We supply packing equipment to small contract packers, who seal goods under clear plastic blisters on coated cards and change packs every few days.
They ask us for a floor-standing rotary blister sealing machine that one person can run.

1. Volume and cost: 300 machines a year, at a works cost of 1,900 euros or less.
2. Output: 1,200 packs an hour with the first pack, sealed four at a time. Its card is 100 mm wide and its blister body 65 x 80 mm.
3. Sealing field: at least 450 x 270 mm for the largest pack. Everyday packs need 250 x 220 mm, and must be loaded and emptied while others are sealed.
4. Pack tools: up to 90 mm high with their goods, and up to 8 kg each.
5. Sealing force: at least 2 kN at the lowest air pressure.
6. Supplies: 220 V, 50 Hz on a 10 A circuit; compressed air at 5 to 8 bar through 8 mm tube. Push buttons must fit 22 mm panel holes, as our spares do.
7. Ready to seal within 5 minutes of switching on from cold.
8. Change to another pack within 10 minutes.
9. Space: 1,050 mm wide, 1,250 mm deep, 1,700 mm high. Loading height 800 to 1,000 mm, for a standing operator.
10. Mass: 150 kg at most, and one person can roll the machine.
11. Effort: nothing that the operator moves on each stroke takes more than 50 N.
12. Safety: no stroke with a tool out of place; no falling press when air or power fails; guarding to the present machinery rules.
13. Place of use: dry packing hall, 10 to 35 °C, with card dust.
14. Maker: a sheet-metal and machine shop that also welds and paints. There is no money for dies or moulds made for this product, and two people assemble.

## Design

**What the numbers ask for**

Four packs a stroke and 1,200 packs an hour leave 12 s a stroke. Heating and setting under pressure take about half of that, so loading must go on beside the sealing. The press must give 2 kN at 5 bar. The frame must stand a full 8 bar, in case someone opens the regulator.

**Bringing the packs to the press**

A tray with two tools that slides sideways would fit: three places of 280 mm make 840 mm. But its free place lies left and right of the press in turn, so the operator changes sides on every stroke. A round table brings every tool to the same loading place. With three stations, one tool is sealed while the other two stand at the front, one to empty and one to load.

The table is 916 mm across. Tools end 409 mm from its axis, so the corners of a 280 mm wide tool swing at 432 mm, inside the rim. The table turns partly inside a recess in the column. A 450 mm wide tool swings at 467 mm and still clears the recess's corners, at 489 mm.

The table is 18 mm plywood, about 8 kg. Aluminium 10 mm thick would weigh 18 kg, and the operator starts and stops that mass on every stroke.

**Turned by hand, stopped by a notch**

A motor indexer needs a gearbox, a drive and more guarding, and the cost aim rules it out. A sprung roller, a 6200 bearing, drops into 90 degree notches in a hardened 42CrMo4 disc. On station it presses with about 100 N at 107 mm radius, so leaving the notch takes 10.7 N m. A slit acetal collar on the hub adds about 4 N m of drag, so that the table does not run on. At the rim that is 14.7 / 0.458 = 32 N.

**Keeping the press force off the bearings**

The press acts 254 mm behind the table's axis. Carried by the hub, 3 kN there would be 766 N m on two 6205 bearings. Instead, two UHMW-PE slides lie 0.2 mm under the table, 80 mm before and behind the press axis. Six springs of 62 N hold the table on the index disc. Under load it rocks on them and lands on the slides.

**Heat only while sealing**

A hot platen is the plain answer. An aluminium plate of 500 x 300 x 20 mm weighs 8.1 kg, and heating it by 150 K with 1,500 W takes 12 minutes. That misses the 5 minutes. So each tool carries its own nichrome ribbon, 0.25 mm thick, which is heated by a pulse of a few seconds.

Slip rings for 35 A would be costly. Two copper electrodes at the platen's rear edge meet sprung pins on the tool when the press closes. A tapped transformer gives 35 to 46 V (220 x 50 / 238 = 46 V on the top tap), earthed at its middle turn, so no point is more than 23 V from earth. The trial tool's ribbon has about 1.35 ohm; 32 A through it gives 1.4 kW.

**Press and platen**

A 63 mm cylinder gives 1.56 kN at 5 bar, too little. An 80 mm one gives 2.5 kN there and 3.0 kN at 6 bar. Its 125 mm stroke leaves 114 mm open over the mat. Two 16 mm rods, 260 mm apart in long ball bushes, keep the platen square.

The platen hangs on four bolts with die springs, preloaded to 4 x 450 = 1,800 N. At 6 bar they give 5 mm more, at 8 bar 9 mm, within the 12 mm before the stop screws touch. So the platen follows a table that slopes slightly. It is an 8 mm aluminium plate, an 18 mm plywood board that insulates, and an 8 mm EPDM cushion.

**A frame open at the front**

Posts beside the table, in line with the press, would stand more than 760 mm apart, far outside the 510 mm cabinet. A C-frame keeps the front and sides clear. At 8 bar each upright carries 2.0 kN at 0.25 m. At its weakest section, through a rivet-nut hole, that is about 500 N m over 14,000 mm³, plus 3.6 MPa of tension: about 40 MPa. S235 tube of 100 x 50 x 2 mm yields only at 235 MPa. But at 300 strokes an hour fatigue governs, and whether the holes and the arms' welds stand it must be worked out before release. A flat bar of the same depth and stiffness would be 9 mm thick, weigh 7.1 kg/m against 4.5, and be weak sideways.

**Starting a stroke only on station**

A switch on the detent passes a stroke only with the roller seated. Run by hand, the button must be held until a sensor on the cylinder sees the platen 3 mm above the tool; only then does the cycle hold itself. In automatic, turning the table to the next station starts the stroke. Heating starts once the lift line has emptied on a closed tool. A separate timer cuts a pulse that outlasts the tool's own, on the trial tool after 4 s. A pilot check valve holds the platen if air fails, and a power cut lifts it. Relays and timers run the cycle without a controller.

**Making 300 a year without dies**

The skin is DC01 sheet, mostly 1.2 mm, laser-cut or punched, then folded; louvres and beads come from stock punches. The frame is sawn tube with a folded top brace, welded into the skin and powder coated. Welding warps it by more than the table's 0.2 mm gap. So the anvil tubes under the slides, the spindle's boss and the bush pads are faced afterwards in one set-up. Hub and spindle are turned from C45. Table and boards are routed.

Bought parts include the cylinder, valve, air fittings, bearings, bushes, switches, timers, contactors, castors, hinges and lock.

**Order of assembly**

Weld, face and coat the body, then bolt on the castors. Transformer and gear plate go in through the door opening. Column cover, slides, drag collar, hub and detent follow. The cylinder is lowered through the roof hatch, and the carrier with its platen slides in from the front. The bushes go over the guide rods and are tightened after a stroke by hand. Then come the table, control panel, service panel, trial tool, door and covers.

**Check against the brief**

1. Cost: not costed; the guard and dowel sensors of point 12 must be counted in. The hand-turned table, sawn tube, stock punches and relay control serve it.
2. Output: to be tested. Turning 3 s, settling 0.5 s, closing 0.6 s, heating 3.5 s, setting 2 s and lifting 0.6 s make 10.2 s.
3. Field: met, 458 x 300 mm between the screw holes in the cushion. Everyday packs may use about 320 x 245 mm on all three stations. The largest tools must run singly, because the platen would strike those that wait.
4. Tools: met. 114 mm is open. An 8 kg tool puts 20 N m on the table, which rocks past about 47 N m.
5. Force: met, 2.5 kN at 5 bar.
6. Supplies: met for air and buttons, push-in 8 mm and 22 mm. The machine draws 6.8 A, but the transformer's inrush at every stroke may trip a 10 A breaker; it must be worked out, and a limiter added if it does.
7. Ready in 5 minutes: to be tested; nothing needs preheating.
8. Pack change: to be tested. A tool's two dowels drop into holes in the table, but a tool of another height also needs the cylinder's sensor moved through the roof hatch, and one with another pulse needs the separate timer reset, which is in the locked cabinet until it moves to the panel.
9. Space: met, 916 x 1,109 x 1,522 mm, with the table's top at 881 mm. The side screens must clear the 467 mm swing of a 450 mm wide tool, which leaves them 58 mm on each side.
10. Mass: not shown until the guard is drawn; 110 kg planned; an estimated 127 kg with trial tool and wiring, to be weighed with the guard, for which 23 kg are left. It rolls on four castors; the push that this takes is to be measured.
11. Effort: to be tested. Leaving a notch takes 32 N, or about 42 N if a high spot of the table rides on a slide, but three 8 kg tools must also be set moving. With the table they have about 3 kg m², and speeding them up evenly in a turn of 1.3 s adds about 33 N, which is too much. The turn must be slower: at 3 s, for which the 12 s have room, it adds 6 N.
12. Safety: met for air and power failure, otherwise missed. No stroke starts with the table off station, but nothing senses a tool whose dowels have missed their holes. Sensors must be added before sale that let a stroke start only with both dowels home at the press station; which kind reads them surely through the table is to be tested. Guarding is missing too: from the front the platen is 533 mm behind the table's edge, within an arm's reach of 850 mm, and at the sides its rear corners stand out past the rim. A guard must be added before sale: fixed screens at the sides, and a two-hand start, held until the platen has closed on the tool, as the cylinder's sensor may still be set for a taller one, in place of the single button and the automatic start. It takes both hands for at least 1.1 s of each stroke; whether the platen stops before a hand that lets go can reach it is to be tested. Still to be worked out are how high and how far forward the screens must stand, so that nobody reaches the platen over or round them, and where the two buttons go and how they are wired.
13. Place of use: to be tested. The louvres open downward and the door has a seal, against card dust.
14. Maker: met on tooling, as no piece needs a die or mould of its own. Whether two people can assemble 300 a year is to be tested.

Known weak spots: on the top tap, a pulse of 6 s may bring the ribbon to about 310 °C and spoil the PTFE face sheet. That can also char card and give off harmful fumes, so the separate timer must be set just over each tool's own pulse; it leaves the works at 4 s, for the trial tool's 3.5 s. That half second is a twentieth of its 10 s dial; on a 30 s one it would be a sixtieth, too fine to set. The peak must be measured before sale. The timer must also move to the panel, as in the cabinet each change of tool needs the key and a hand beside live gear; its place on the panel and its wires through the panel's plug are to be worked out. The ribbon works at about 220 °C, and after 2 s of setting its tool turns to the operator's hands. How hot its face still is must be measured before sale, and the setting lengthened or the ribbon shielded if it can burn. Leaning on the table's front edge with more than about 130 N rocks it. The rear brake pedals swing under the cabinet when it is rolled backwards. The model does not yet have the changes named here and in point 12: it still has the single button, the automatic start and the separate timer in the cabinet, and it lacks the dowel sensors, the side screens and the two-hand start.

design.py (build123d, millimetres) builds the pieces and their assembly, and ends with product, the parts list, where each made piece names the folder of its shop programs. Its other words: bodies: what moves as one, the first standing still; joins: how the copies of a body hold; joints: a tree, each at 0 in the pose drawn; stops: copies that meet at the end of a range; followers: pushed along until they touch; springs: their two ends; order: each copy with the way it comes from, and how far; show: about six seconds of the product at work; in_place: wound, tied or threaded where it sits; carries: the load of its use; yearly: how many are made in a year; spec: the ratings, loads, sizes and flows of such a product; turn: leaves its place by turning; drives: what moves each axis; tools: tool points with their payload; harnesses: wires and cables with their ends, holds and runs, cut to length. Part 1 of 6:

FILE: design.py
"""Rotary blister sealing machine: three-station hand table, air press, platen with a sealing area of 500 x 300 whose electrodes pulse the ribbon of the mould under it."""
import math

from build123d import *


# ---------------------------------------------------------------- sizes: body
WIDTH, DEPTH = 510, 685
SKIN, BEND_R = 1.2, 1.2  # sheet of the skin and its inner bend radius
FLOOR_T = 1.5
Z_BASE = 125  # underside of the body
Z_DECK = 820  # top of the cabinet
Z_HEAD, Z_KNEE, Z_TOP = 1170, 1262, 1517  # underside of the head, foot of the panel, roof
Y_HEAD, Y_COLUMN = 152, 540
LEAN = 22.5  # of the panel, from upright
RECESS_W, RECESS_D = 366, 60
REAR_FLANGE = 25
LOUVRE_L, LOUVRE_W, LOUVRE_H = 80, 12, 5
LOUVRE_PITCH, LOUVRE_ROWS, LOUVRE_Z, LOUVRE_Y = 22, 6, 1368, (305, 545)
SIN, COS = math.sin(math.radians(LEAN)), math.cos(math.radians(LEAN))
X_IN = WIDTH / 2 - SKIN  # inner face of a side
Y_BACK = DEPTH - SKIN  # the face that the rear covers lie on
Y_END = Y_BACK - SKIN - BEND_R  # where floor and roof end, before the sides' bend
Y_POST = Y_COLUMN + SKIN  # front of the uprights
Y_RECESS = Y_COLUMN + RECESS_D
Y_TOP = Y_HEAD + (Z_TOP - Z_KNEE) * SIN / COS
Z_FLOOR = Z_BASE + FLOOR_T

TUBE_W, TUBE_H, TUBE_T, TUBE_R = 50, 100, 2, 4
X_TUBE, X_SPAN = X_IN - TUBE_W / 2, X_IN - TUBE_W
Y_LOWER_ARM, Y_UPPER_ARM = 30, 265  # front ends of the arms
Z_LOWER_ARM, Z_UPPER_ARM = Z_DECK - SKIN - TUBE_H, Z_HEAD + SKIN  # their undersides
CAP_T, CAP_INSET, CAP_VENT = 2, 1, 4  # plates that keep the upper arms square at the top brace
ANVIL_L, ANVIL_W, ANVIL_H, ANVIL_T, ANVIL_Y = 500, 50, 30, 3, (260, 420)
FACING = 1
Z_ANVIL = Z_DECK + ANVIL_H - FACING
SLIDE_L, SLIDE_W, SLIDE_T, SLIDE_EDGE, SLIDE_SCREW_X = 480, 40, 13.5, 1.5, (-180, 0, 180)
SLIDE_BORE, SLIDE_RECESS, RIVET_NUT_HOLE, RIVET_NUT_SEAT, RIVET_NUT_HEAD = 11, 1, 7, 9, 0.6
ANGLE_W, ANGLE_T = 25, 3
TAB_X, TAB_W, TAB_OUT, TAB_IN, TAB_T, TAB_HOLE = 97, 55, 35, 40, 3, 12

COVER_W, COVER_H, COVER_T, COVER_X = 506, 599, 1, 241  # rear covers and their screws
BEAD_L, BEAD_W, BEAD_H, BEAD_R, BEAD_Y = 420, 8, 3, 3, (-255, -85, 85, 255)
SERVICE_H, SERVICE_FOLD, SERVICE_FOLD_L, RELIEF_W = 188, 15, 452, 1.5  # service panel, its two returns and their reliefs
Z_SERVICE = (Z_BASE + Z_TOP) / 2
COVER_Z = [Z_SERVICE + s * (SERVICE_H / 2 + 1 + COVER_H / 2) for s in (-1, 1)]
COVER_HOLES = [(s * COVER_X, z) for z in (-270, 0, 270) for s in (-1, 1)]
COVER_LOUVRES = [(x, 130 + k * LOUVRE_PITCH) for x in (-110, 0, 110) for k in range(4)]
SERVICE_HOLES = [(s * COVER_X, z) for z in (-70, 70) for s in (-1, 1)]
REAR_NUT_Z = sorted({z + v for z in COVER_Z for _, v in COVER_HOLES} | {Z_SERVICE + v for _, v in SERVICE_HOLES})
COLUMN_SCREW_Z = (900, 1112)
COLUMN_SCREWS = [(s * X_TUBE, z) for z in COLUMN_SCREW_Z for s in (-1, 1)]
ACCESS_W, ACCESS_D, ACCESS_R = 330, 150, 8  # opening in the roof over the cylinder
HATCH_W, HATCH_D, HATCH_R, Y_HATCH = 366, 180, 5, 360
HATCH_HOLES = [(x, y) for x in (-174, 174) for y in (-55, 55)]
SKIN_GAP, SKIN_ROOM = 0.5, 2  # of the skin: to the frame, and round what passes through it

WHEEL_D, WHEEL_W, RIM_D = 100, 28, 66
CASTOR_X, CASTOR_Y, CASTOR_TRAIL = 212, (52, 631), 32
CASTOR_HOLES = [(x, y) for x in (-30, 30) for y in (-40, 40)]
CASTOR_PLATE_T = 3
PAD_W, PAD_L, PAD_T, PAD_WINDOW = 82, 100, 8, (48, 58)  # tapped pads over the castors
CASTORS = [(s * CASTOR_X, y) for y in CASTOR_Y for s in (-1, 1)]

# ---------------------------------------------------------------- sizes: door
DOOR_W, DOOR_H, DOOR_GAP, Z_DOOR = 417, 548, 2, 446
OPENING_W, OPENING_H = DOOR_W + 2 * DOOR_GAP, DOOR_H + 2 * DOOR_GAP
DOOR_D, SEAL_W, SEAL_T, SEAL_SQUEEZE = 18, 12, 6, 2
REBATE_FOOT, REBATE_WEB, REBATE_LEDGE = 15, 0.5, 14
Y_LEDGE = DOOR_D + SEAL_T - SEAL_SQUEEZE
HINGE_D, HINGE_L, HINGE_X, HINGE_Y = 11, 48, (DOOR_W + DOOR_GAP) / 2, -6
HINGE_Z = (296, 602)
LOCK_W, LOCK_H, LOCK_X, LOCK_PIVOT = 26, 106, -159, 32
LOCK_CUT_W, LOCK_CUT_H, LOCK_SCREW_Y = 22, 80, 47
TONGUE_T, TONGUE_RAMP = 4, 25
DOOR_SWING, LOCK_LIFT = 185, 35

# ---------------------------------------------------------------- sizes: table and index
TABLE_D, TABLE_T, TABLE_EDGE_R, Y_TABLE = 916, 18, 8, 86
TABLE_GAP = 0.2  # over the slides
Z_TABLE = Z_ANVIL + SLIDE_T + TABLE_GAP  # underside
STATIONS, OFF_STATION = 3, 14
MAT_T, MAT_W, MAT_REACH, MAT_R = 4, 515, 390, 80
BOSS_D, BOSS_HOLE, BOSS_H, BOSS_BORE, BOSS_EDGE = 44.8, 45, 56, 22, 1
Z_BOSS = Z_LOWER_ARM - (BOSS_H - TUBE_W) / 2
SHIM_T = 1.5  # DIN 988 shim under the spindle, picked at assembly to give TABLE_GAP
Z_SPINDLE = Z_BOSS + BOSS_H + SHIM_T  # underside of its collar
BEARING_BORE, BEARING_D, BEARING_W = 25, 52, 15  # 6205
COLLAR_D, COLLAR_H, SPACER_BORE, SPACER_L = 32, 6, 25.5, 39
UPPER_SEAT = BEARING_W + SPACER_L  # from the lower bearing to the upper one
SEAT_D, WAIST_D, SEAT_TOP = BEARING_BORE + 0.01, 24.6, COLLAR_H + UPPER_SEAT + BEARING_W  # shaft seats 6205, k5
FOOT_D, FOOT_L, FOOT_THREAD, TAIL_D, TAIL_FLATS, TAIL_L = BOSS_BORE - 0.04, 49, 82, 16, 13, 10  # lengths under the collar
LOCK_NUT_D, LOCK_NUT_H, LOCK_NUT_THREAD = 38, 10.5, 7  # GUK 25 x 1.5; a socket drives it from above, inside the hub's lip
SPINDLE_FOOT, SPINDLE_TOP = -FOOT_THREAD - TAIL_L, SEAT_TOP + LOCK_NUT_H + 2
CENTRE_D = 4  # mouth of a 60 degree centre hole
Z_HUB = Z_SPINDLE + COLLAR_H
DISC_D, DISC_T, DISC_BORE, NOTCH_DROP, NOTCH_R = 200, 7.5, 56, 8, 6  # hardened, both faces ground
Z_DISC = Z_TABLE - DISC_T
HUB_D, HUB_H, HUB_FLANGE_D, HUB_FLANGE_T, HUB_PCD, TABLE_PCD = 62, Z_DISC - Z_HUB, 84, 12, 72, 160
HUB_SEAT_D, HUB_WAIST_D, HUB_LIP_D, HUB_SPIGOT_D, HUB_SPIGOT_H = BEARING_D - 0.02, 52.4, 46, DISC_BORE - 0.2, 3  # housing seats 6205, N7
CIRCLIP_D, CIRCLIP_T, CIRCLIP_SLOT = 55, 2, 2.15  # DIN 472, bore 52
INSERT_D, INSERT_PILOT, INSERT_L = 10, 8.5, 13
SLEEVE_D, SLEEVE_BORE, SLEEVE_L, SLEEVE_HOLE = 8, 6.2, 20, 8.5  # the table's bolts are tightened on sleeves, which slide in the index disc
TABLE_SPRING_D, TABLE_WIRE, TABLE_COILS, TABLE_SPRING_FREE = 12, 1.4, 4, 20  # 62 N each: past 47 N m the table rocks on the disc
TABLE_SPRING_L, Z_SLEEVE = SLEEVE_L - DISC_T, Z_TABLE - SLEEVE_L
ROLLER_D, ROLLER_BORE, ROLLER_W = 30, 10, 9  # 6200
ARM_W, ARM_T, ARM_R = 26, 12, 3
ARM_ROLLER, ARM_SPRING, ARM_TRIP = 75, 95, 115  # distances from the pivot
TRIP_W, TRIP_REACH = 16, 18  # the arm's second leg; from its middle to the face of the trip screw
ARM_SWING = math.degrees(math.asin(NOTCH_DROP / ARM_ROLLER))
X_PIVOT, Y_PIVOT = (DISC_D + ROLLER_D) / 2, Y_TABLE + ARM_ROLLER * math.cos(math.radians(ARM_SWING))
DETENT_T, POST_H, PIVOT_D, BUSH_D, BUSH_TIGHT, ROLLER_LIFT = 5, 10, 12, 16, 0.04, 5  # sintered bush, s7 in H7
PIVOT_FOOT_D, PIVOT_COLLAR_D, PIVOT_PIN_D, PIVOT_TOP, PIVOT_THREAD = 10, 20, PIVOT_D - 0.05, POST_H + ARM_T + 0.6, 13
PIN_FLATS, PIN_D, PIN_TOP, PIN_STEM = 13, ROLLER_BORE + 0.01, ROLLER_LIFT + ROLLER_W - 0.5, ARM_T - 1  # shaft seat 6200, k5
Z_ARM = Z_DECK + DETENT_T + POST_H
SPRING_D, SPRING_WIRE, SPRING_COILS, SPRING_L, SPRING_FREE = 22, 2.5, 9, 45, 68
SEAT_FLATS, SEAT_T, SEAT_PILOT_D, SEAT_PILOT_L, SEAT_STEM, SEAT_TRIM = 22, 4, 16, 7, 18, 4  # the outer seat sets the detent's force
LUG_X, LUG_W, LUG_H, LUG_AXIS = ARM_W / 2 + 2 * SEAT_T + SPRING_L + SEAT_TRIM, 30, 35, DETENT_T + POST_H + ARM_T / 2
DETENT_W, DETENT_L, DETENT_MIDDLE = 72, 172, (16, -46)  # the detent's plate, from the pivot
DETENT_SLOTS, TRIM_SLOT_L, SWITCH_TAB_W = [(38, -121), (38, -30), (0, 26)], 12, 24
SWITCH_L, SWITCH_W, SWITCH_H, SWITCH_NOSE = 67, 31, 30, 12  # limit switch; its face stands ahead of its screws
SWITCH_REACH, SWITCH_SEAT, SWITCH_AXIS, SWITCH_ROLLER = 31, 20.5, 16, 11  # from its screws to the free roller's tip, heights of their seats and of the plunger
SWITCH_HOLES, SWITCH_TRAVEL = [(0, -10), (0, 10)], 6  # it closes at 2
SWITCH_PUSH, DOOR_PUSH = 2.6, 4  # by the seated detent, whose last 0.6 are 0.2 degrees of the table; by the shut door
X_DOOR_SWITCH, Y_DOOR_SWITCH = -160, SKIN - DOOR_PUSH + SWITCH_REACH
BRACKET_T, BRACKET_DROP, BRACKET_FOOT, BRACKET_NOSE = 4, 33, 34, 8  # hangs the door switch under the spindle brace
BRACKET_X, BRACKET_SLOTS = (14, 70), [(27, -23), (57, -23)]  # from the switch's screws
DECK_GROMMET = (178, 20)
DRAG_D, DRAG_T, DRAG_SLIT, DRAG_EAR, DRAG_R = 82, 15, 8, 12, 4  # slit collar that brakes the hub with 3.5 to 4 N m
DRAG_ARM, DRAG_END = 52, 9  # from the axis to its bolt in front and its anchor behind, and on to their ends
DRAG_SPRING_D, DRAG_WIRE, DRAG_COILS, DRAG_SPRING_L, DRAG_SPRING_FREE = 12, 1.6, 8, 25, 34  # 67 N
MAGNET_D, MAGNET_T, MAGNET_HOLE, MAGNET_PCD = 12, 4, 12.2, 260  # one passes the turn sensor halfway between two stations
SENSOR_D, SENSOR_L, SENSOR_GAP, SENSOR_HOLE, SENSOR_NUT_H = 12, 50, 5, 12.5, 4

# ---------------------------------------------------------------- sizes: press
Y_PRESS = 340
BORE, STROKE, CYL_W, CYL_R, CYL_CAP, CYL_SCREWS = 80, 125, 94, 9, 43, 72  # ISO 15552, bore 80
CYL_L, SPIGOT_D, SPIGOT_L, ROD_D, ROD_OUT, ROD_THREAD = 128 + STROKE, 45, 33, 25, 46, 40
FLANGE_L, FLANGE_W, FLANGE_T, FLANGE_R = 168, 100, 25, 3
FLANGE_BORE, FLANGE_SINK_D, FLANGE_SINK = SPIGOT_D + 0.1, 18, 12  # ISO mounting 80
FLANGE_HOLES = [(x, y) for x in (-63, 63) for y in (-31.5, 31.5)]  # ISO 15552 flange, 126 x 63
CYL_HOLES = [(x * CYL_SCREWS / 2, y * CYL_SCREWS / 2) for x in (-1, 1) for y in (-1, 1)]
Z_CYL = 1185  # front face of the cylinder
SLOT_W, SLOT_FLOOR, SLOT_FOOT_W, SLOT_FOOT_H = 5.2, 42.4, 6.4, 2  # T-slots of the barrel, for sensors
REED_L, REED_H, REED_WINDOW, REED_EARLY = 30, 6.5, 14, 3  # the cylinder switch is closed over 14 of the stroke, from 3 above the mould
BRACE_W, BRACE_H, BRACE_T = 140, 62, 4
SLING_D, SLING_HOLES = 20, [(x, 36) for x in (-165, 165)]  # in both flanges of the top brace, for lifting hooks through the hatch
GUIDE_D, GUIDE_X, GUIDE_L = 16, 130, 288
GUIDE_COLLAR_D, GUIDE_COLLAR_BORE, GUIDE_COLLAR_H, GUIDE_COLLAR_EDGE = 20, 12.2, 7, 1
GUIDE_THREAD, GUIDE_STEM = 12, 22  # turned down into the shaft's soft core
GUIDE_TIP_D, GUIDE_TIP_L, GUIDE_LEAD, GUIDE_FLATS, GUIDE_FLAT_L = 13, 12, 6, 11, 10  # tip and cone that lead the ball bush on
GUIDES = [(s * GUIDE_X, 0) for s in (-1, 1)]
GUIDE_PCD, BUSH_PAD_W, BUSH_PAD_T = 38, 56, 5
Z_BUSH = Z_CYL + BRACE_T + BUSH_PAD_T
CARRIER_W, CARRIER_D, CARRIER_H, CARRIER_END_H, CARRIER_T, Z_CARRIER = 502, 348, 66, 45, 2.5, 1005
RIB_Y, RIB_T, RIB_H, RIB_L = 68, 4, 40, CARRIER_W - 4 * CARRIER_T - 2  # angles whose flat legs seat the springs
CROSS_L, CROSS_W, CROSS_MID, CROSS_T, CROSS_R = 300, 40, 100, 12, 6  # tapped pad under the carrier's top
ROD_BOSS_D, ROD_BOSS_H = 30, 8  # lengthens the rod flange's thread downward
ROD_ROOM, RIB_HOLE = ROD_BOSS_D + 2, 12  # round that boss; round a hanger bolt in the welded ribs
ROD_FLANGE_D, ROD_FLANGE_T, ROD_FLANGE_PCD, ROD_NUT_H = 76, 14, 62, 10
LIFT = Z_CYL - ROD_OUT - ROD_NUT_H - ROD_FLANGE_T - Z_CARRIER
BACKING_W, BACKING_D, BACKING_T, Z_BACKING = 502, 348, 8, 915
STIFFENER_L, STIFFENER_W, STIFFENER_H, STIFFENER_T, STIFFENER_Y = 400, 30, 50, 4, 62  # angles that keep the platen flat between its springs
STIFFENER_HOLES = [(x, 18) for x in (-185, -155, 0, 155, 185)]
BOARD_W, BOARD_D, BOARD_T, BOARD_R = 514, 358, 18, 2
CUSHION_T = 8
Z_BOARD = Z_BACKING - BOARD_T
Z_CUSHION = Z_BOARD - CUSHION_T
DROP = round(Z_CUSHION - Z_TABLE - TABLE_T - MAT_T, 2)  # from the platen down to the mat
HANGER_X, HANGER_Y, HANGER_L, HANGER_ROOM = 180, 90, 100, 14  # the bolts' tips stand in holes of the board, so that the platen can be levelled
HANGERS = [(s * HANGER_X, v * HANGER_Y) for s in (-1, 1) for v in (-1, 1)]
BOARD_SCREWS = [(x, y) for x in (-233, 233) for y in (-117, 117)]
KEY_HOLE = 8  # in the cushion, under each of them
STOP_SCREWS, STOP_SCREW_L = [(-225, 0), (225, 0), (0, -HANGER_Y), (0, HANGER_Y)], 70
FLOAT = Z_CARRIER - STOP_SCREW_L - Z_BACKING - BACKING_T
ELECTRODE_L, ELECTRODE_W, ELECTRODE_T, ELECTRODE_X, ELECTRODE_Y = 100, 54, 3, 75, 158  # sunk in a notch of the cushion, behind the sealing area
ELECTRODE_AHEAD = 8  # of its post, so that it reaches over the mat
ELECTRODES, ELECTRODE_SCREWS = [(s * ELECTRODE_X, ELECTRODE_Y) for s in (-1, 1)], [(x, -ELECTRODE_AHEAD) for x in (-42, 42)]
WOOD_SCREW, WOOD_SCREW_L, WOOD_HEAD, WOOD_PILOT = 3, 16, 6, 2.2
POST_D, POST_HOLE, POST_L, POST_SPIGOT, POST_SEAT, POST_STUD = 12, 12.5, 32, 7.9, 8, 12
Z_LUG = Z_BOARD + POST_L
BOOT_D, BOOT_WALL, BOOT_GRIP, BOOT_SLEEVE_D, BOOT_SLEEVE_L = 22, 1.5, 5.6, 14, 26
POST_WINDOW, SKIRT_NOTCH, CUSHION_NOTCH, WINDOW_R = (36, 56), (60, 30), (260, 58), 6  # round a boot; for a spanner on its nut; round both electrodes
LEAD_GLAND_X, Z_LEAD_GLAND = (0, 150), 984  # where the platen's leads enter the column
CARRIER_GLAND_X, Z_CARRIER_GLAND = (-150, 0), 958  # and where they leave the carrier
Y_CARRIER_BACK = Y_PRESS + CARRIER_D / 2
LUG_T, TOOTHED_T = 1, 0.6  # room for a ring lug and its toothed washer

# ---------------------------------------------------------------- sizes: trial mould, stowed in the cabinet
# Each pack has its own moulds, of 1.3 ohm or more, which lie on the mat. Two dowels place each at its station, with its contact pins over the mat and under the electrodes.
MOULD_W, MOULD_D, MOULD_T, MOULD_FRONT, Y_STOWED = 250, 280, 24, 125, 205  # the origin goes under the press axis
CAVITY_W, CAVITY_D, CAVITY_R, CAVITY_X, CAVITY_Y = 66, 82, 6, 64, 60
CAVITIES = [(s * CAVITY_X, v * CAVITY_Y) for s in (-1, 1) for v in (-1, 1)]
UNDERLAY_T, RIBBON_T, FACE_T = 0.5, 0.25, 0.2
BAND, BAND_MARGIN, BUS_X, BUS_W = 5, 2, 8, 12  # the sealing band, so far from its cavity; the cool strip that feeds it
NECK_W, NECK_SLIT, NECK_R = 4.5, 0.5, 4  # the band's two ends leave side by side, a little narrower, and so seal across their slit
CARD_W, CARD_PIN_D, CARD_PIN_HOLE, CARD_PIN_L, CARD_PIN_DEEP, CARD_PIN_PITCH = 100, 3, 2.9, 16, 14, 70
CARD_PINS = [(s * x, y) for s in (-1, 1) for x, y in [(CAVITY_X, 0)] + [(CAVITY_X + (CARD_W + CARD_PIN_D) / 2, v * CAVITY_Y + k * CARD_PIN_PITCH / 2) for v in (-1, 1) for k in (-1, 1)]]
CONTACT_H, CONTACT_L, CONTACT_WELL, CONTACT_WELL_DEEP = 9.5, 22, 20, 9  # sprung pins, which the electrodes press in by 4; wells of their nuts
CONTACT_Y = 132
CONTACTS = [(x, CONTACT_Y) for x, _ in ELECTRODES]
DOWEL_D, DOWEL_L, DOWEL_SEAT, DOWEL_DEEP, DOWELS = 6, 24, 5.8, 12, [(x, 143) for x in (-105, 105)]  # pressed into the mould's underside
DOWEL_HOLE, DOWEL_HOLE_DEEP = 6.5, 10  # in the table, beside the mat's edge
LANDING = LIFT + DROP - MOULD_T - UNDERLAY_T - RIBBON_T - FACE_T  # the stroke at which the platen meets this mould
Z_REED = Z_CYL + (CYL_L + STROKE) / 2 - LANDING + REED_EARLY - REED_WINDOW / 2

# ---------------------------------------------------------------- sizes: panel (x across, y up the slope)
PANEL_T, PANEL_FRAME_T, PANEL_L, SLOPE_L = 2, 2, 265, 276
FRAME_Y, FRAME_WINDOW, FRAME_WINDOW_Y = (-1.7, SLOPE_L - 0.3), (476, 232), 132  # the panel's frame, from the apron to the roof
SHAFT_HOLE, BUTTON_HOLE, REGULATOR_HOLE = 10.5, 22.4, 30.5  # switch shafts and gauge; 22 hole; 30 hole
PANEL_SCREWS = [(x, y) for y in (7, 258) for x in (-246, -82, 82, 246)] + [(-246, 133), (246, 133)]
AMMETER_AT, SELECTOR_AT, GAUGE_AT, REGULATOR_AT, COUNTER_AT = (-189, 106), (-96, 106), (11, 88), (86, 88), (196, 77)
STOP_AT, START_AT = (5, 225), (5, 173)
ROCKERS_AT, TIMERS_AT = [(54, 217), (153, 217)], [(105, 199), (204, 199)]
AMMETER_W, AMMETER_BARREL, AMMETER_STUDS = 80, 64, [(-32, -32), (32, 32)]
SELECTOR_W, SELECTOR_SCREWS = 50, [(x, y) for x in (-18, 18) for y in (-18, 18)]
TIMER_BODY, TIMER_SCREW_Y = (41, 57), 38
ROCKER_BODY, COUNTER_BODY = (11, 28), (45, 22)
TIMER_SCREWS = [(x, y + s * TIMER_SCREW_Y) for x, y in TIMERS_AT for s in (-1, 1)]
REGULATOR_W, REGULATOR_PORT_Z = 40, -36

# ---------------------------------------------------------------- sizes: electrics and air
LIMB, STACK, LAMINATION_T, CORE_LIFT, Y_TRANSFORMER = 25, 60, 0.5, 5, 400  # EI 150 core: outer limb, stack
PACKET_T = 5  # the laminations are interleaved in packets, so that all four bolts pass through both E and yoke
PACKETS = STACK // PACKET_T
CORE_HOLE, CORE_BOLT_X, CLAMP_HOLE_X, CLAMP_HOLE_Y, BEARER_HEEL = 7, 2.5 * LIMB, 45, 15, 13.5
CLAMP_NUTS = [(s * CLAMP_HOLE_X, CLAMP_HOLE_Y) for s in (-1, 1)]
BOBBIN_T, BOBBIN_H, SECONDARY_H, PARTITION_T, BUILD = 1.5, 74, 33, 3, 19  # two chambers: 10 of creepage over the partition
Z_PARTITION, COIL_FACE = BOBBIN_T + SECONDARY_H, STACK / 2 + 0.2 + BOBBIN_T + BUILD
CUTOUT_W, CUTOUT_L, CUTOUT_T, Z_CUTOUT = 8, 20, 4, 50  # thermal cut-out on the primary
SUPPLY_VOLTS, RIBBON_WATTS = 220, 1500
PRIMARY_TURNS, PRIMARY_WIRE = (238, 260, 286, 318), 1.3  # taps for 46, 42, 38 and 35 V off load
SECONDARY_TURNS, SECONDARY_STRIP = 50, (4, 2)  # earthed at the middle turn
CORE_H = 5 * LIMB + 2 * CORE_LIFT  # over the clamps
GEAR_W, GEAR_H, GEAR_T, Y_GEAR, Z_GEAR = 380, 260, 3, 300, 535
GEAR_HOLES = [(x, s * (GEAR_H - ANGLE_W) / 2) for x in (-170, 170) for s in (-1, 1)]
RAIL_L, DUCT_Y, RAIL_SCREW_X, EARTH_AT = 290, 85, (-135, 135), (168, 0)
GEAR_NUTS = [(x, y) for x in RAIL_SCREW_X for y in (-DUCT_Y, 0, DUCT_Y)]
TERMINALS, TERMINAL_PITCH, RAIL_STOP_W, BREAKER_PITCH, POLE_PITCH, RELAY_PITCH = 6, 6.2, 8, 18, 9, 5.5
BODY_EARTH_X, TIE_H, Y_RISER = 215, 6, 622
VALVE_X, VALVE_Z, VALVE_HOLES = 0, 1247, [(-11, -13), (11, -13)]
FILTER_AT, FILTER_SCREWS, AIR_HOLE, MAINS_HOLE = (90, 30), [(-14, 32), (14, 32)], (54.5, 30), (-65, -40)  # seen from behind
ISOLATOR_AT, ISOLATOR_W, ISOLATOR_D, ISOLATOR_PLATE_T = (-135, -40), 64, 45, 6  # likewise
STUD_L, STUD_FLANGE_D, STUD_FLANGE_T = 12, 6.5, 1  # M5 weld studs that earth the body, the door, the two panels and the secondary, ISO 13918
DUCT_W, DUCT_H, DUCT_T, DUCT_PITCH, WIRE_Z = 30, 50, 1.5, 12.5, 24  # wiring duct, height of the wires over the gear plate
G18, G14, G38 = (9.73, 0.907), (13.16, 1.337), (16.66, 1.337)  # ISO 228 pipe threads: diameter, pitch
GROMMET_HOLE, GLAND_HOLE, LEAD_D, CORD_D = 14, 16.3, 5.5, 7.5

# ---------------------------------------------------------------- standard fasteners
PITCH = {3: 0.5, 4: 0.7, 5: 0.8, 6: 1, 8: 1.25, 10: 1.5, 12: 1.75, 20: 2.5}
CLEAR = {3: 3.4, 4: 4.5, 5: 5.5, 6: 6.6, 8: 9, 10: 11, 12: 13.5}
FLATS = {3: 5.5, 4: 7, 5: 8, 6: 10, 8: 13, 10: 16, 20: 30}
NUT_H = {3: 2.4, 4: 3.2, 5: 4.7, 6: 5.2, 8: 6.8, 20: 18}
HEX_HEAD = {5: 3.5, 6: 4, 8: 5.3, 10: 6.4}
CAP_HEAD = {4: (7, 3), 5: (8.5, 4), 6: (10, 5), 10: (16, 8)}
PAN_HEAD = {3: (5.6, 2.4), 4: (8, 3.1), 5: (9.5, 3.7)}
WASHER = {5: (5.3, 10, 1), 6: (6.4, 12, 1.6), 10: (10.5, 20, 2), 20: (21, 37, 3)}
LARGE_WASHER = {6: (6.4, 18, 1.6), 10: (10.5, 30, 2.5)}
TOOTHED = {4: (4.3, 8, 0.5), 5: (5.3, 10, TOOTHED_T), 6: (6.4, 11, 0.7), 8: (8.4, 15, 0.8)}
CLINCH = {4: (5.4, 7.9, 2), 5: (6.4, 8.7, 2), 6: (8.7, 11, 4)}  # hole, body, height
FLUSH_NUT_HOLE, FLUSH_NUT_HEAD, FLUSH_NUT_THREAD = 6, 9, (-5.5, -11.5)  # countersunk rivet nut M4
RELIEF = {6: (4.4, 2), 8: (6, 2.5), 12: (9.4, 3.5), 20: (16.4, 5), 25: (22.7, 3)}  # groove at a thread's end: diameter, width
SINK = 2.24  # head of an ISO 10642 screw, in diameters
THIN_NUT_H = {8: 4, 10: 5}
DIE_SPRING_FREE, DIE_SPRING_RATE = 76, 60  # mm, N/mm
DIE_SPRING_Z = Z_BACKING + BACKING_T + THIN_NUT_H[10] + WASHER[10][2]
DIE_SPRING_L = Z_CARRIER - CARRIER_T - RIB_T - DIE_SPRING_Z

CUT = Mode.SUBTRACT
MIDDLE = [(0, 0)]
UP, DOWN, FRONT, BACK, LEFT, RIGHT = [0, 0, 1], [0, 0, -1], [0, -1, 0], [0, 1, 0], [-1, 0, 0], [1, 0, 0]
OUT, IN, SLOPE = [0, -COS, SIN], [0, COS, -SIN], [0, SIN, COS]  # square to the panel, and up along it


# ---------------------------------------------------------------- features
def block(x0, x1, y0, y1, z0, z1, mode=Mode.ADD):
    with Locations(((x0 + x1) / 2, (y0 + y1) / 2, (z0 + z1) / 2)):
        Box(abs(x1 - x0), abs(y1 - y0), abs(z1 - z0), mode=mode)


def slab(w, h, z0, z1, at=MIDDLE, r=0, on=Plane.XY, mode=Mode.ADD):
    """Rectangular pads or pockets with corner radius r, from z0 to z1 over the plane."""
    with BuildSketch(on.offset(z0)) as outline:
        with Locations(*at):
            RectangleRounded(w, h, r) if r else Rectangle(w, h)
    extrude(outline.sketch, amount=z1 - z0, dir=on.z_dir, mode=mode)


def boss(d, z0, z1, at=MIDDLE, on=Plane.XY, mode=Mode.ADD):
    with Locations(*[on.location * Pos(x, y, (z0 + z1) / 2) for x, y in at]):
        Cylinder(d / 2, abs(z1 - z0), mode=mode)


def drill(d, at=MIDDLE, z0=-2000, z1=2000, on=Plane.XY):
    boss(d, z0, z1, at, on, CUT)


def countersink(size, at, z, way=-1):
    """For ISO 10642 screws that go in along way from the face at z."""
    drill(CLEAR[size], at)
    with Locations(*[Location((x, y, z), (0 if way > 0 else 180, 0, 0)) for x, y in at]):
        Cone(SINK * size / 2, size / 2, (SINK - 1) * size / 2, align=(Align.CENTER, Align.CENTER, Align.MIN), mode=CUT)


def flush_nut_seats(at, on):
    """Countersunk holes through the tube's wall whose outer face is the plane."""
    drill(FLUSH_NUT_HOLE, at, -TUBE_T, 0, on)
    with Locations(*[on.location * Pos(x, y) for x, y in at]):
        Cone(FLUSH_NUT_HOLE / 2, FLUSH_NUT_HEAD / 2, (FLUSH_NUT_HEAD - FLUSH_NUT_HOLE) / 2, align=(Align.CENTER, Align.CENTER, Align.MAX), mode=CUT)


def hexagon(flats, z0, z1, on=Plane.XY, mode=Mode.ADD):
    with BuildSketch(on.offset(z0)) as outline:
        RegularPolygon(flats / 2, 6, major_radius=False)
    extrude(outline.sketch, amount=z1 - z0, dir=on.z_dir, mode=mode)


def turned(profile, mode=Mode.ADD):
    """Revolves (radius, z) points about z."""
    revolve(Face(Wire.make_polygon([(r, 0, z) for r, z in profile])), Axis.Z, mode=mode)


def spanner_flats(across, z0, z1):
    slab(across, 2 * across, z0, z1, [(-across, 0), (across, 0)], mode=CUT)


def ticks(radius, count, start, sweep, z, long=2.5, at=(0, 0)):
    """Engraves a dial's ticks into the face at z."""
    with Locations(*[Pos(*at, z) * Rot(0, 0, start + k * sweep / (count - 1)) * Pos(radius, 0) for k in range(count)]):
        Box(long, 0.5, 0.6, mode=CUT)


def polar(radius, count, start=0.0, at=(0, 0)):
    turns = [math.radians(start + k * 360 / count) for k in range(count)]
    return [(at[0] + radius * math.cos(t), at[1] + radius * math.sin(t)) for t in turns]


def around(at, places):
    return [(at[0] + x, at[1] + y) for x, y in places]


def folded(points, t, r, on):
    """Section of a bent sheet: points run along one face, the metal lies to their left, r is the inner radius."""
    face = [Vector(*p) for p in points]
    ways = [(b - a).normalized() for a, b in zip(face, face[1:])]
    lefts = [Vector(-w.Y, w.X) for w in ways]
    other = [p + (a + b) * (t / (1 + a.dot(b))) for p, a, b in zip(face, lefts[:1] + lefts, lefts + lefts[-1:])]
    section = Face(Wire.make_polygon(face + other[::-1]))
    for k in range(1, len(face) - 1):
        radii = (r + t, r) if ways[k - 1].cross(ways[k]).Z > 0 else (r, r + t)
        for corner, radius in zip((face[k], other[k]), radii):
            section = section.fillet_2d(radius, [section.vertices().sort_by_distance(corner)[0]])
    return on * section


def tube_section(w, h, t, on):
    with BuildSketch(on) as section:
        RectangleRounded(w, h, TUBE_R)
        RectangleRounded(w - 2 * t, h - 2 * t, TUBE_R - t, mode=CUT)
    return section.sketch


def tray(w, h, deep, end_deep, t, r):
    """A sheet with two long and two end flanges folded down from z = 0; they close to 0.2."""
    zone = r + t  # a relief at each corner
    extrude(folded([(h / 2, -deep), (h / 2, 0), (-h / 2, 0), (-h / 2, -deep)], t, r, Plane.YZ), amount=w / 2 - zone, both=True)
    extrude(folded([(w / 2, -end_deep), (w / 2, 0), (-w / 2, 0), (-w / 2, -end_deep)], t, r, Plane.XZ), amount=h / 2 - zone, both=True)
    for s in (-1, 1):
        block(-w / 2, w / 2, s * h / 2, s * (h / 2 - t), -deep, -zone)
        block(s * w / 2, s * (w / 2 - t), t + 0.2 - h / 2, h / 2 - t - 0.2, -end_deep, -zone)


def pressed(form, on, at, t):
    """Raises a form from the outer face of a sheet of thickness t."""
    with Locations(*[on.location * Pos(x, y, 0) for x, y in at]):
        add(form)
    with Locations(*[on.location * Pos(x, y, -t) for x, y in at]):
        add(form, mode=CUT)


def louvres(on, at, t=SKIN):
    """Hoods pressed out of the skin's outer face, open toward the plane's -y."""
    l, w, h = LOUVRE_L / 2, LOUVRE_W / 2, LOUVRE_H
    a, b, c, d, e, f = (-l, -w, 0), (l, -w, 0), (l, w, 0), (-l, w, 0), (h - l, -w, h), (l - h, -w, h)
    hood = Solid(Shell([Face(Wire.make_polygon(p)) for p in ((a, d, c, b), (a, b, f, e), (e, f, c, d), (b, c, f), (a, e, d))]))
    pressed(hood, on, at, t)


def facing(at, way):
    """The place at a point, with the piece's z along way."""
    return Plane(origin=at, z_dir=tuple(way)).location


def point(place, x=0, y=0, z=0):
    return list((place * Pos(x, y, z)).position)


# ---------------------------------------------------------------- fasteners and bearings
def shank(d, long):
    tip = min(0.1 * d, 0.6)
    turned([(0, 0), (0, -long), (d / 2 - tip, -long), (d / 2, tip - long), (d / 2, 0)])


def stem(d, long):
    """A threaded stem under z = 0, with a relief at its shoulder."""
    (neck, wide), tip = RELIEF[d], 0.75 * PITCH[d]
    turned([(0, 0), (0, -long), (d / 2 - tip, -long), (d / 2, tip - long), (d / 2, -wide), (neck / 2, -wide), (neck / 2, 0)])


def hex_head(flats, high):
    hexagon(flats, 0, high)
    r, c = flats / 2, 0.06 * flats
    turned([(0, 0), (r - 0.05, 0), (1.17 * r, c), (1.17 * r, high - c), (r - 0.05, high), (0, high)], Mode.INTERSECT)


def make_hex_bolt(d, long):
    with BuildPart() as bolt:
        hex_head(FLATS[d], HEX_HEAD[d])
        shank(d, long)
    return bolt.part


def make_cap_screw(d, long):
    with BuildPart() as screw:
        boss(CAP_HEAD[d][0], 0, d)
        chamfer(screw.edges().sort_by(Axis.Z)[-1], 0.09 * d)
        hexagon(CAP_HEAD[d][1], d / 2, d, mode=CUT)
        shank(d, long)
    return screw.part


def make_pan_screw(d, long):
    across, high = PAN_HEAD[d]
    with BuildPart() as screw:
        boss(across, 0, high)
        fillet(screw.edges().sort_by(Axis.Z)[-1], 0.55 * high)
        slab(d, 0.22 * d, 0.4 * high, high, mode=CUT)
        slab(0.22 * d, d, 0.4 * high, high, mode=CUT)
        shank(d, long)
    return screw.part


def make_sunk_screw(d, long):
    with BuildPart() as screw:
        turned([(0, 0), (0, -SINK * d / 2), (SINK * d / 2, 0)])
        shank(d, long)
        hexagon(0.62 * d, -0.4 * d, 0, mode=CUT)
    return screw.part


def make_nut(d, high=None):
    with BuildPart() as nut:
        hex_head(FLATS[d], high or NUT_H[d])
        drill(d)
    return nut.part


def make_nyloc_nut():
    with BuildPart() as nut:  # M6
        hex_head(FLATS[6], NUT_H[6])
        turned([(0, NUT_H[6]), (4.7, NUT_H[6]), (4.7, 6.3), (4, 7), (0, 7)])
        drill(6)
    return nut.part


def make_wood_screw():
    r, head = WOOD_SCREW / 2, WOOD_HEAD / 2
    with BuildPart() as screw:
        turned([(0, 0), (head, 0), (r, r - head), (r, 2.4 * r - WOOD_SCREW_L), (0.1, -WOOD_SCREW_L), (0, -WOOD_SCREW_L)])
    return screw.part


def make_ring(bore, outside, high):
    with BuildPart() as ring:
        boss(outside, 0, high)
        drill(bore)
    return ring.part


def make_toothed_washer(d):
    bore, outside, thick = TOOTHED[d]
    with BuildPart() as washer:  # DIN 6797 A, pressed flat
        boss(outside, 0, thick)
        with PolarLocations(outside / 2, 8):
            Box(0.22 * outside, 0.16 * outside, 4 * thick, mode=CUT)
        drill(bore)
    return washer.part


def make_clinch_nut(d):
    with BuildPart() as nut:
        boss(CLINCH[d][1], 0, CLINCH[d][2])
        boss(CLINCH[d][0], -0.9, 0)
        drill(d)
    return nut.part


def make_weld_stud():
    with BuildPart() as stud:
        boss(STUD_FLANGE_D, 0, STUD_FLANGE_T)
        boss(5, 0, STUD_L)
        chamfer(stud.edges().sort_by(Axis.Z)[-1], 0.5)
    return stud.part


def make_rivet_nut():
    with BuildPart() as nut:  # M5
        turned([(2.8, RIVET_NUT_HEAD), (3.95, RIVET_NUT_HEAD), (3.95, 0), (RIVET_NUT_HOLE / 2, 0), (RIVET_NUT_HOLE / 2, -11.5), (3.1, -11.9), (2.5, -11.9), (2.5, -6.4), (2.8, -6.4)])
    return nut.part


def make_flush_nut():
    (top, foot), r, head = FLUSH_NUT_THREAD, FLUSH_NUT_HOLE / 2, FLUSH_NUT_HEAD / 2
    with BuildPart() as nut:  # M4
        turned([(2.3, 0), (head, 0), (r, r - head), (r, foot + 0.4), (r - 0.4, foot), (2, foot), (2, top), (2.3, top)])
    return nut.part


def make_gland(cable):
    with BuildPart() as gland:
        hexagon(19, 0, 3.5)
        turned([(0, -8), (8, -8), (8, 0), (7.6, 0), (7.6, 5.5), (10.6, 5.5), (10.6, 19), (7.6, 25), (0, 25)])
        drill(cable)
    return gland.part


def make_gland_nut():
    with BuildPart() as nut:
        hex_head(22, 5)
        drill(16)
    return nut.part


def make_grommet():
    r = GROMMET_HOLE / 2
    with BuildPart() as grommet:
        turned([(5, 2), (r + 3, 2), (r + 3, 0), (r, 0), (r, -SKIN), (r + 0.9, -SKIN), (r + 0.9, -SKIN - 1), (r - 0.5, -SKIN - 3), (5, -SKIN - 3)])
    return grommet.part


# ---------------------------------------------------------------- body: skin
def make_right_side():
    """Outer face on x = 0; y and z as in the machine."""
    outline = [(0, Z_BASE), (Y_END, Z_BASE), (Y_END, Z_TOP), (Y_TOP + PANEL_T / COS, Z_TOP), (Y_HEAD + PANEL_T * COS, Z_KNEE - PANEL_T * SIN),
               (Y_HEAD, Z_KNEE - PANEL_T * SIN), (Y_HEAD, Z_HEAD), (Y_COLUMN, Z_HEAD), (Y_COLUMN, Z_DECK), (0, Z_DECK)]
    with BuildPart() as side:
        with BuildSketch(Plane.YZ):
            Polygon(*outline, align=None)
        extrude(amount=SKIN, dir=LEFT)
        extrude(folded([(0, Y_END - 5), (0, Y_BACK), (-REAR_FLANGE, Y_BACK)], SKIN, BEND_R, Plane.XY.offset(Z_BASE)), amount=Z_TOP - Z_BASE, dir=UP)
        drill(CLINCH[4][0], [(COVER_X - WIDTH / 2, z) for z in REAR_NUT_Z], on=Plane.XZ)
        louvres(Plane.YZ, [(y, LOUVRE_Z + k * LOUVRE_PITCH) for y in LOUVRE_Y for k in range(LOUVRE_ROWS)])
    return side.part


def make_left_side():
    right = make_right_side()
    with BuildPart() as side:
        mirror(right, Plane.YZ)
    return side.part


def deck_nuts():
    return around((X_PIVOT, Y_PIVOT), DETENT_SLOTS) + [(0, Y_TABLE + DRAG_ARM)]


SENSOR_AT = polar(MAGNET_PCD / 2, 1, 180 / STATIONS, (0, Y_TABLE))[0]


def make_front():
    """The cabinet's front with the door opening, folded over into the deck."""
    with BuildPart() as front:
        extrude(folded([(Y_POST, Z_DECK), (0, Z_DECK), (0, Z_BASE)], SKIN, BEND_R, Plane.YZ), amount=X_IN, both=True)
        block(SKIN_GAP - X_SPAN, X_SPAN - SKIN_GAP, Y_POST, Y_RECESS + SKIN, Z_DECK - SKIN, Z_DECK)  # floor of the recess
        slab(OPENING_W, OPENING_H, -SKIN, 0, [(0, Z_DOOR)], on=Plane.XZ, mode=CUT)
        drill(HUB_D + 2 * SKIN_ROOM, [(0, Y_TABLE)])
        drill(CLINCH[5][0], deck_nuts())
        drill(GROMMET_HOLE, [DECK_GROMMET])
        drill(SENSOR_HOLE, [SENSOR_AT])
    return front.part


def transformer_feet():
    return [(s * CLAMP_HOLE_X, Y_TRANSFORMER + v * (STACK / 2 + CLAMP_HOLE_Y)) for v in (-1, 1) for s in (-1, 1)]


def make_floor():
    with BuildPart() as floor:
        block(-X_IN, X_IN, SKIN, Y_BACK - 2 * FLOOR_T, 0, FLOOR_T)
        extrude(folded([(Y_END - 10, 0), (Y_BACK, 0), (Y_BACK, REAR_FLANGE)], FLOOR_T, FLOOR_T, Plane.YZ), amount=CASTOR_X - PAD_W / 2 - 1, both=True)
        drill(CLEAR[8], [p for c in CASTORS for p in around(c, CASTOR_HOLES)])
        drill(CLEAR[6], transformer_feet())
        drill(CLEAR[DOWEL_D], [point(MOULD, *at)[:2] for at in DOWELS])  # for the dowels of the stowed mould
    return floor.part


def make_head_floor():
    """The head's underside, folded up into the apron below the panel."""
    with BuildPart() as floor:
        extrude(folded([(Y_HEAD, Z_KNEE - Z_HEAD - 1), (Y_HEAD, 0), (Y_POST, 0)], SKIN, BEND_R, Plane.YZ), amount=X_IN, both=True)
        block(SKIN_GAP - X_SPAN, X_SPAN - SKIN_GAP, Y_POST, Y_RECESS + SKIN, 0, SKIN)  # ceiling of the recess
        slab(FLANGE_L + 4 * SKIN_ROOM, FLANGE_W + 4 * SKIN_ROOM, 0, SKIN, [(0, Y_PRESS)], r=2, mode=CUT)
        drill(GUIDE_D + 2 * SKIN_ROOM, around((0, Y_PRESS), GUIDES))
    return floor.part


def make_roof():
    with BuildPart() as roof:
        block(-X_IN, X_IN, Y_TOP + PANEL_T / COS, Y_END, -SKIN, 0)
        extrude(folded([(Y_BACK, -REAR_FLANGE), (Y_BACK, 0), (Y_END - 10, 0)], SKIN, BEND_R, Plane.YZ), amount=WIDTH / 2 - REAR_FLANGE - SKIN_GAP, both=True)
        slab(ACCESS_W, ACCESS_D, -SKIN, 0, [(0, Y_HATCH)], r=ACCESS_R, mode=CUT)
        drill(CLINCH[4][0], around((0, Y_HATCH), HATCH_HOLES))
    return roof.part


def make_hatch():
    with BuildPart() as hatch:
        slab(HATCH_W, HATCH_D, 0, SKIN, r=HATCH_R)
        drill(CLEAR[4], HATCH_HOLES)
    return hatch.part


def make_panel_frame():
    with BuildPart() as frame:
        block(-X_IN, X_IN, *FRAME_Y, -PANEL_FRAME_T, 0)
        slab(*FRAME_WINDOW, -PANEL_FRAME_T, 0, [(0, FRAME_WINDOW_Y)], r=5, mode=CUT)
        drill(CLINCH[4][0], PANEL_SCREWS)
    return frame.part


def make_column_cover():
    """The column's recessed front; its face is y = 0."""
    edge, half = X_IN - 0.3, RECESS_W / 2
    with BuildPart() as cover:
        section = folded([(-edge, 0), (-half, 0), (-half, RECESS_D), (half, RECESS_D), (half, 0), (edge, 0)], SKIN, BEND_R, Plane.XY.offset(SKIN_GAP))
        extrude(section, amount=Z_HEAD - Z_DECK - 2 * SKIN_GAP, dir=UP)
        drill(CLEAR[4], [(x, z - Z_DECK) for x, z in COLUMN_SCREWS], on=Plane.XZ)
        drill(GLAND_HOLE, [(x, Z_LEAD_GLAND - Z_DECK) for x in LEAD_GLAND_X], on=Plane.XZ)
    return cover.part


def make_rear_cover():
    with BuildPart() as bead:
        with BuildSketch():
            RectangleRounded(BEAD_L + 2 * BEAD_H, BEAD_W + 2 * BEAD_H, BEAD_R + BEAD_H)
        extrude(amount=BEAD_H, taper=45)
    with BuildPart() as cover:
        slab(COVER_W, COVER_H, 0, COVER_T)
        drill(CLEAR[4], COVER_HOLES)
        pressed(bead.part, Plane.XY.offset(COVER_T), [(0, y) for y in BEAD_Y], COVER_T)
        louvres(Plane.XY.offset(COVER_T), COVER_LOUVRES, COVER_T)
    return cover.part

def make_service_panel():
    half, ear, lip = SERVICE_H / 2, SERVICE_FOLD_L / 2 + RELIEF_W, SKIN - SERVICE_FOLD
    with BuildPart() as panel:
        extrude(folded([(half, lip), (half, SKIN), (-half, SKIN), (-half, lip)], SKIN, BEND_R, Plane.YZ), amount=SERVICE_FOLD_L / 2, both=True)
        slab(2 * ear, SERVICE_H - 2 * (SKIN + BEND_R + RELIEF_W), 0, SKIN)
        for s in (-1, 1):
            block(s * ear, s * COVER_W / 2, -half, half, 0, SKIN)
        drill(CLEAR[4], SERVICE_HOLES + around(FILTER_AT, FILTER_SCREWS) + around(ISOLATOR_AT, SELECTOR_SCREWS))
        drill(SHAFT_HOLE, [ISOLATOR_AT])
        drill(GROMMET_HOLE, [AIR_HOLE])
        drill(GLAND_HOLE, [MAINS_HOLE])
    return panel.part


def make_shipping_tab():
    with BuildPart() as tab:
        slab(TAB_W, TAB_OUT + TAB_IN, -TAB_T, 0, [(0, (TAB_IN - TAB_OUT) / 2)], r=1)
        drill(TAB_HOLE, [(0, -TAB_OUT / 2)])
    return tab.part


# ---------------------------------------------------------------- body: C-frame
def make_castor_pad():
    with BuildPart() as pad:
        slab(PAD_W, PAD_L, 0, PAD_T, r=3)
        slab(*PAD_WINDOW, 0, PAD_T, r=PAD_T, mode=CUT)
        drill(8, CASTOR_HOLES)
    return pad.part


def make_upright():
    with BuildPart() as upright:
        extrude(tube_section(TUBE_W, TUBE_H, TUBE_T, Plane.XY), amount=Z_UPPER_ARM + TUBE_H - Z_LOWER_ARM)
        flush_nut_seats([(0, z - Z_LOWER_ARM) for z in COLUMN_SCREW_Z], Plane.XZ.offset(TUBE_H / 2))
    return upright.part


def arm(y_front):
    with BuildPart() as tube:
        extrude(tube_section(TUBE_W, TUBE_H, TUBE_T, Plane.XZ), amount=Y_POST - y_front)
    return tube.part


def make_lower_arm():
    return arm(Y_LOWER_ARM)


def make_upper_arm():
    return arm(Y_UPPER_ARM)


def make_arm_cap():
    with BuildPart() as cap:
        slab(TUBE_W - 2 * CAP_INSET, TUBE_H - 2 * CAP_INSET, 0, CAP_T, r=TUBE_R - CAP_INSET)
        drill(CAP_VENT)
    return cap.part


def bracket_screws():
    return [(X_DOOR_SWITCH + z, Y_DOOR_SWITCH + x - Y_TABLE) for x, z in BRACKET_SLOTS]


def make_spindle_brace():
    with BuildPart() as brace:
        extrude(tube_section(TUBE_H, TUBE_W, TUBE_T, Plane.YZ), amount=X_SPAN, both=True)
        drill(BOSS_HOLE)
        flush_nut_seats([(y, x) for x, y in bracket_screws()], Plane.YX.offset(TUBE_W / 2))
    return brace.part


def make_spindle_boss():
    with BuildPart() as sleeve:
        boss(BOSS_D, 0, BOSS_H)
        drill(BOSS_BORE)
        chamfer(sleeve.edges().filter_by(GeomType.CIRCLE), BOSS_EDGE)
    return sleeve.part


def make_anvil():
    with BuildPart() as anvil:
        extrude(tube_section(ANVIL_W, ANVIL_H, ANVIL_T, Plane.YZ), amount=ANVIL_L / 2, both=True)
        slab(ANVIL_L, ANVIL_W, ANVIL_H / 2 - FACING, ANVIL_H / 2, mode=CUT)
        drill(RIVET_NUT_HOLE, [(x, 0) for x in SLIDE_SCREW_X], 0, ANVIL_H)
    return anvil.part


def make_anvil_plug():
    w, h = ANVIL_W - 2 * ANVIL_T, ANVIL_H - 2 * ANVIL_T
    with BuildPart() as plug:
        slab(ANVIL_W, ANVIL_H, 0, 5, r=TUBE_R)
        fillet(plug.edges().group_by(Axis.Z)[-1], 2)
        slab(w - 2.4, h - 2.4, -17, 0, r=1)
        for k in range(1, 5):  # ribs
            slab(w + 0.08, h + 0.08, -3.7 * k, 0.9 - 3.7 * k, r=TUBE_R - ANVIL_T)
        slab(w - 5.6, h - 5.6, -17, 0, mode=CUT)
    return plug.part


def bush_screws():
    return [p for g in GUIDES for p in polar(GUIDE_PCD / 2, 4, 45, g)]


def make_top_brace():
    half = BRACE_W / 2
    with BuildPart() as brace:
        extrude(folded([(-half, BRACE_H), (-half, 0), (half, 0), (half, BRACE_H)], BRACE_T, BRACE_T, Plane.YZ), amount=X_SPAN, both=True)
        slab(CYL_W + 2, CYL_W + 2, 0, BRACE_T, r=CYL_R, mode=CUT)
        drill(SLING_D, SLING_HOLES, on=Plane.XZ)
        drill(CLEAR[10], FLANGE_HOLES)
        drill(GUIDE_D + 2 * SKIN_ROOM, GUIDES)
        drill(CLEAR[6], bush_screws())
        drill(4, around((VALVE_X, VALVE_Z - Z_CYL), VALVE_HOLES), -half, 0, Plane.XZ)
    return brace.part


def make_bush_pad():
    with BuildPart() as pad:
        slab(BUSH_PAD_W, BUSH_PAD_W, 0, BUSH_PAD_T, r=3)
        drill(GUIDE_D + 2 * SKIN_ROOM)
        drill(4, polar(GUIDE_PCD / 2, 4, 45))
    return pad.part


def make_gear_rail():
    with BuildPart() as rail:
        block(-X_IN, X_IN, 0, ANGLE_T, -ANGLE_W / 2, ANGLE_W / 2)
        block(-X_IN, X_IN, 0, ANGLE_W, -ANGLE_W / 2, ANGLE_T - ANGLE_W / 2)
        drill(CLINCH[5][0], [(x, 0) for x, y in GEAR_HOLES if y > 0], on=Plane.XZ)
    return rail.part


def make_floor_bearer():
    """Stiffens the floor under a foot of the transformer."""
    with BuildPart() as bearer:
        block(-X_IN, X_IN, -BEARER_HEEL, ANGLE_W - BEARER_HEEL, 0, ANGLE_T)
        block(-X_IN, X_IN, -BEARER_HEEL, ANGLE_T - BEARER_HEEL, 0, ANGLE_W)
        drill(CLEAR[6], [(s * CLAMP_HOLE_X, 0) for s in (-1, 1)])
    return bearer.part


def make_castor_tie():
    """Lies across two castor pads."""
    with BuildPart() as tie:
        block(-X_IN, X_IN, -ANGLE_W / 2, ANGLE_W / 2, 0, ANGLE_T)
        block(-X_IN, X_IN, -ANGLE_W / 2, ANGLE_T - ANGLE_W / 2, 0, ANGLE_W)
    return tie.part


def rebate(opening):
    """A Z section along one edge of the opening, which lies toward -x; its ledge is mitred and carries the seal."""
    half, root = opening / 2 - 1, REBATE_WEB - BEND_R
    with BuildPart() as strip:
        section = [(-REBATE_LEDGE, Y_LEDGE), (REBATE_WEB, Y_LEDGE), (REBATE_WEB, SKIN), (REBATE_FOOT, SKIN)]
        extrude(folded(section, SKIN, BEND_R, Plane.XY), amount=half, both=True)
        with BuildSketch(Plane.XZ):
            Polygon((root, half), (-REBATE_LEDGE, half), (-REBATE_LEDGE, half - REBATE_LEDGE - root), align=None)
            mirror(about=Plane.XZ)
        extrude(amount=2 * Y_LEDGE, both=True, mode=CUT)
    return strip.part


def make_door_stop():
    return rebate(OPENING_H)


def make_door_sill():
    return rebate(OPENING_W)


def make_door_seal():
    with BuildPart() as seal:
        slab(OPENING_W - 2, OPENING_H - 2, 0, SEAL_T)
        slab(OPENING_W - 2 - 2 * SEAL_W, OPENING_H - 2 - 2 * SEAL_W, 0, SEAL_T, mode=CUT)
    return seal.part


# ---------------------------------------------------------------- castors
AXLE = (-CASTOR_TRAIL, WHEEL_D / 2 - Z_BASE)
FORK_GAP, FORK_T, FORK_TOP = 38, 2.5, -13
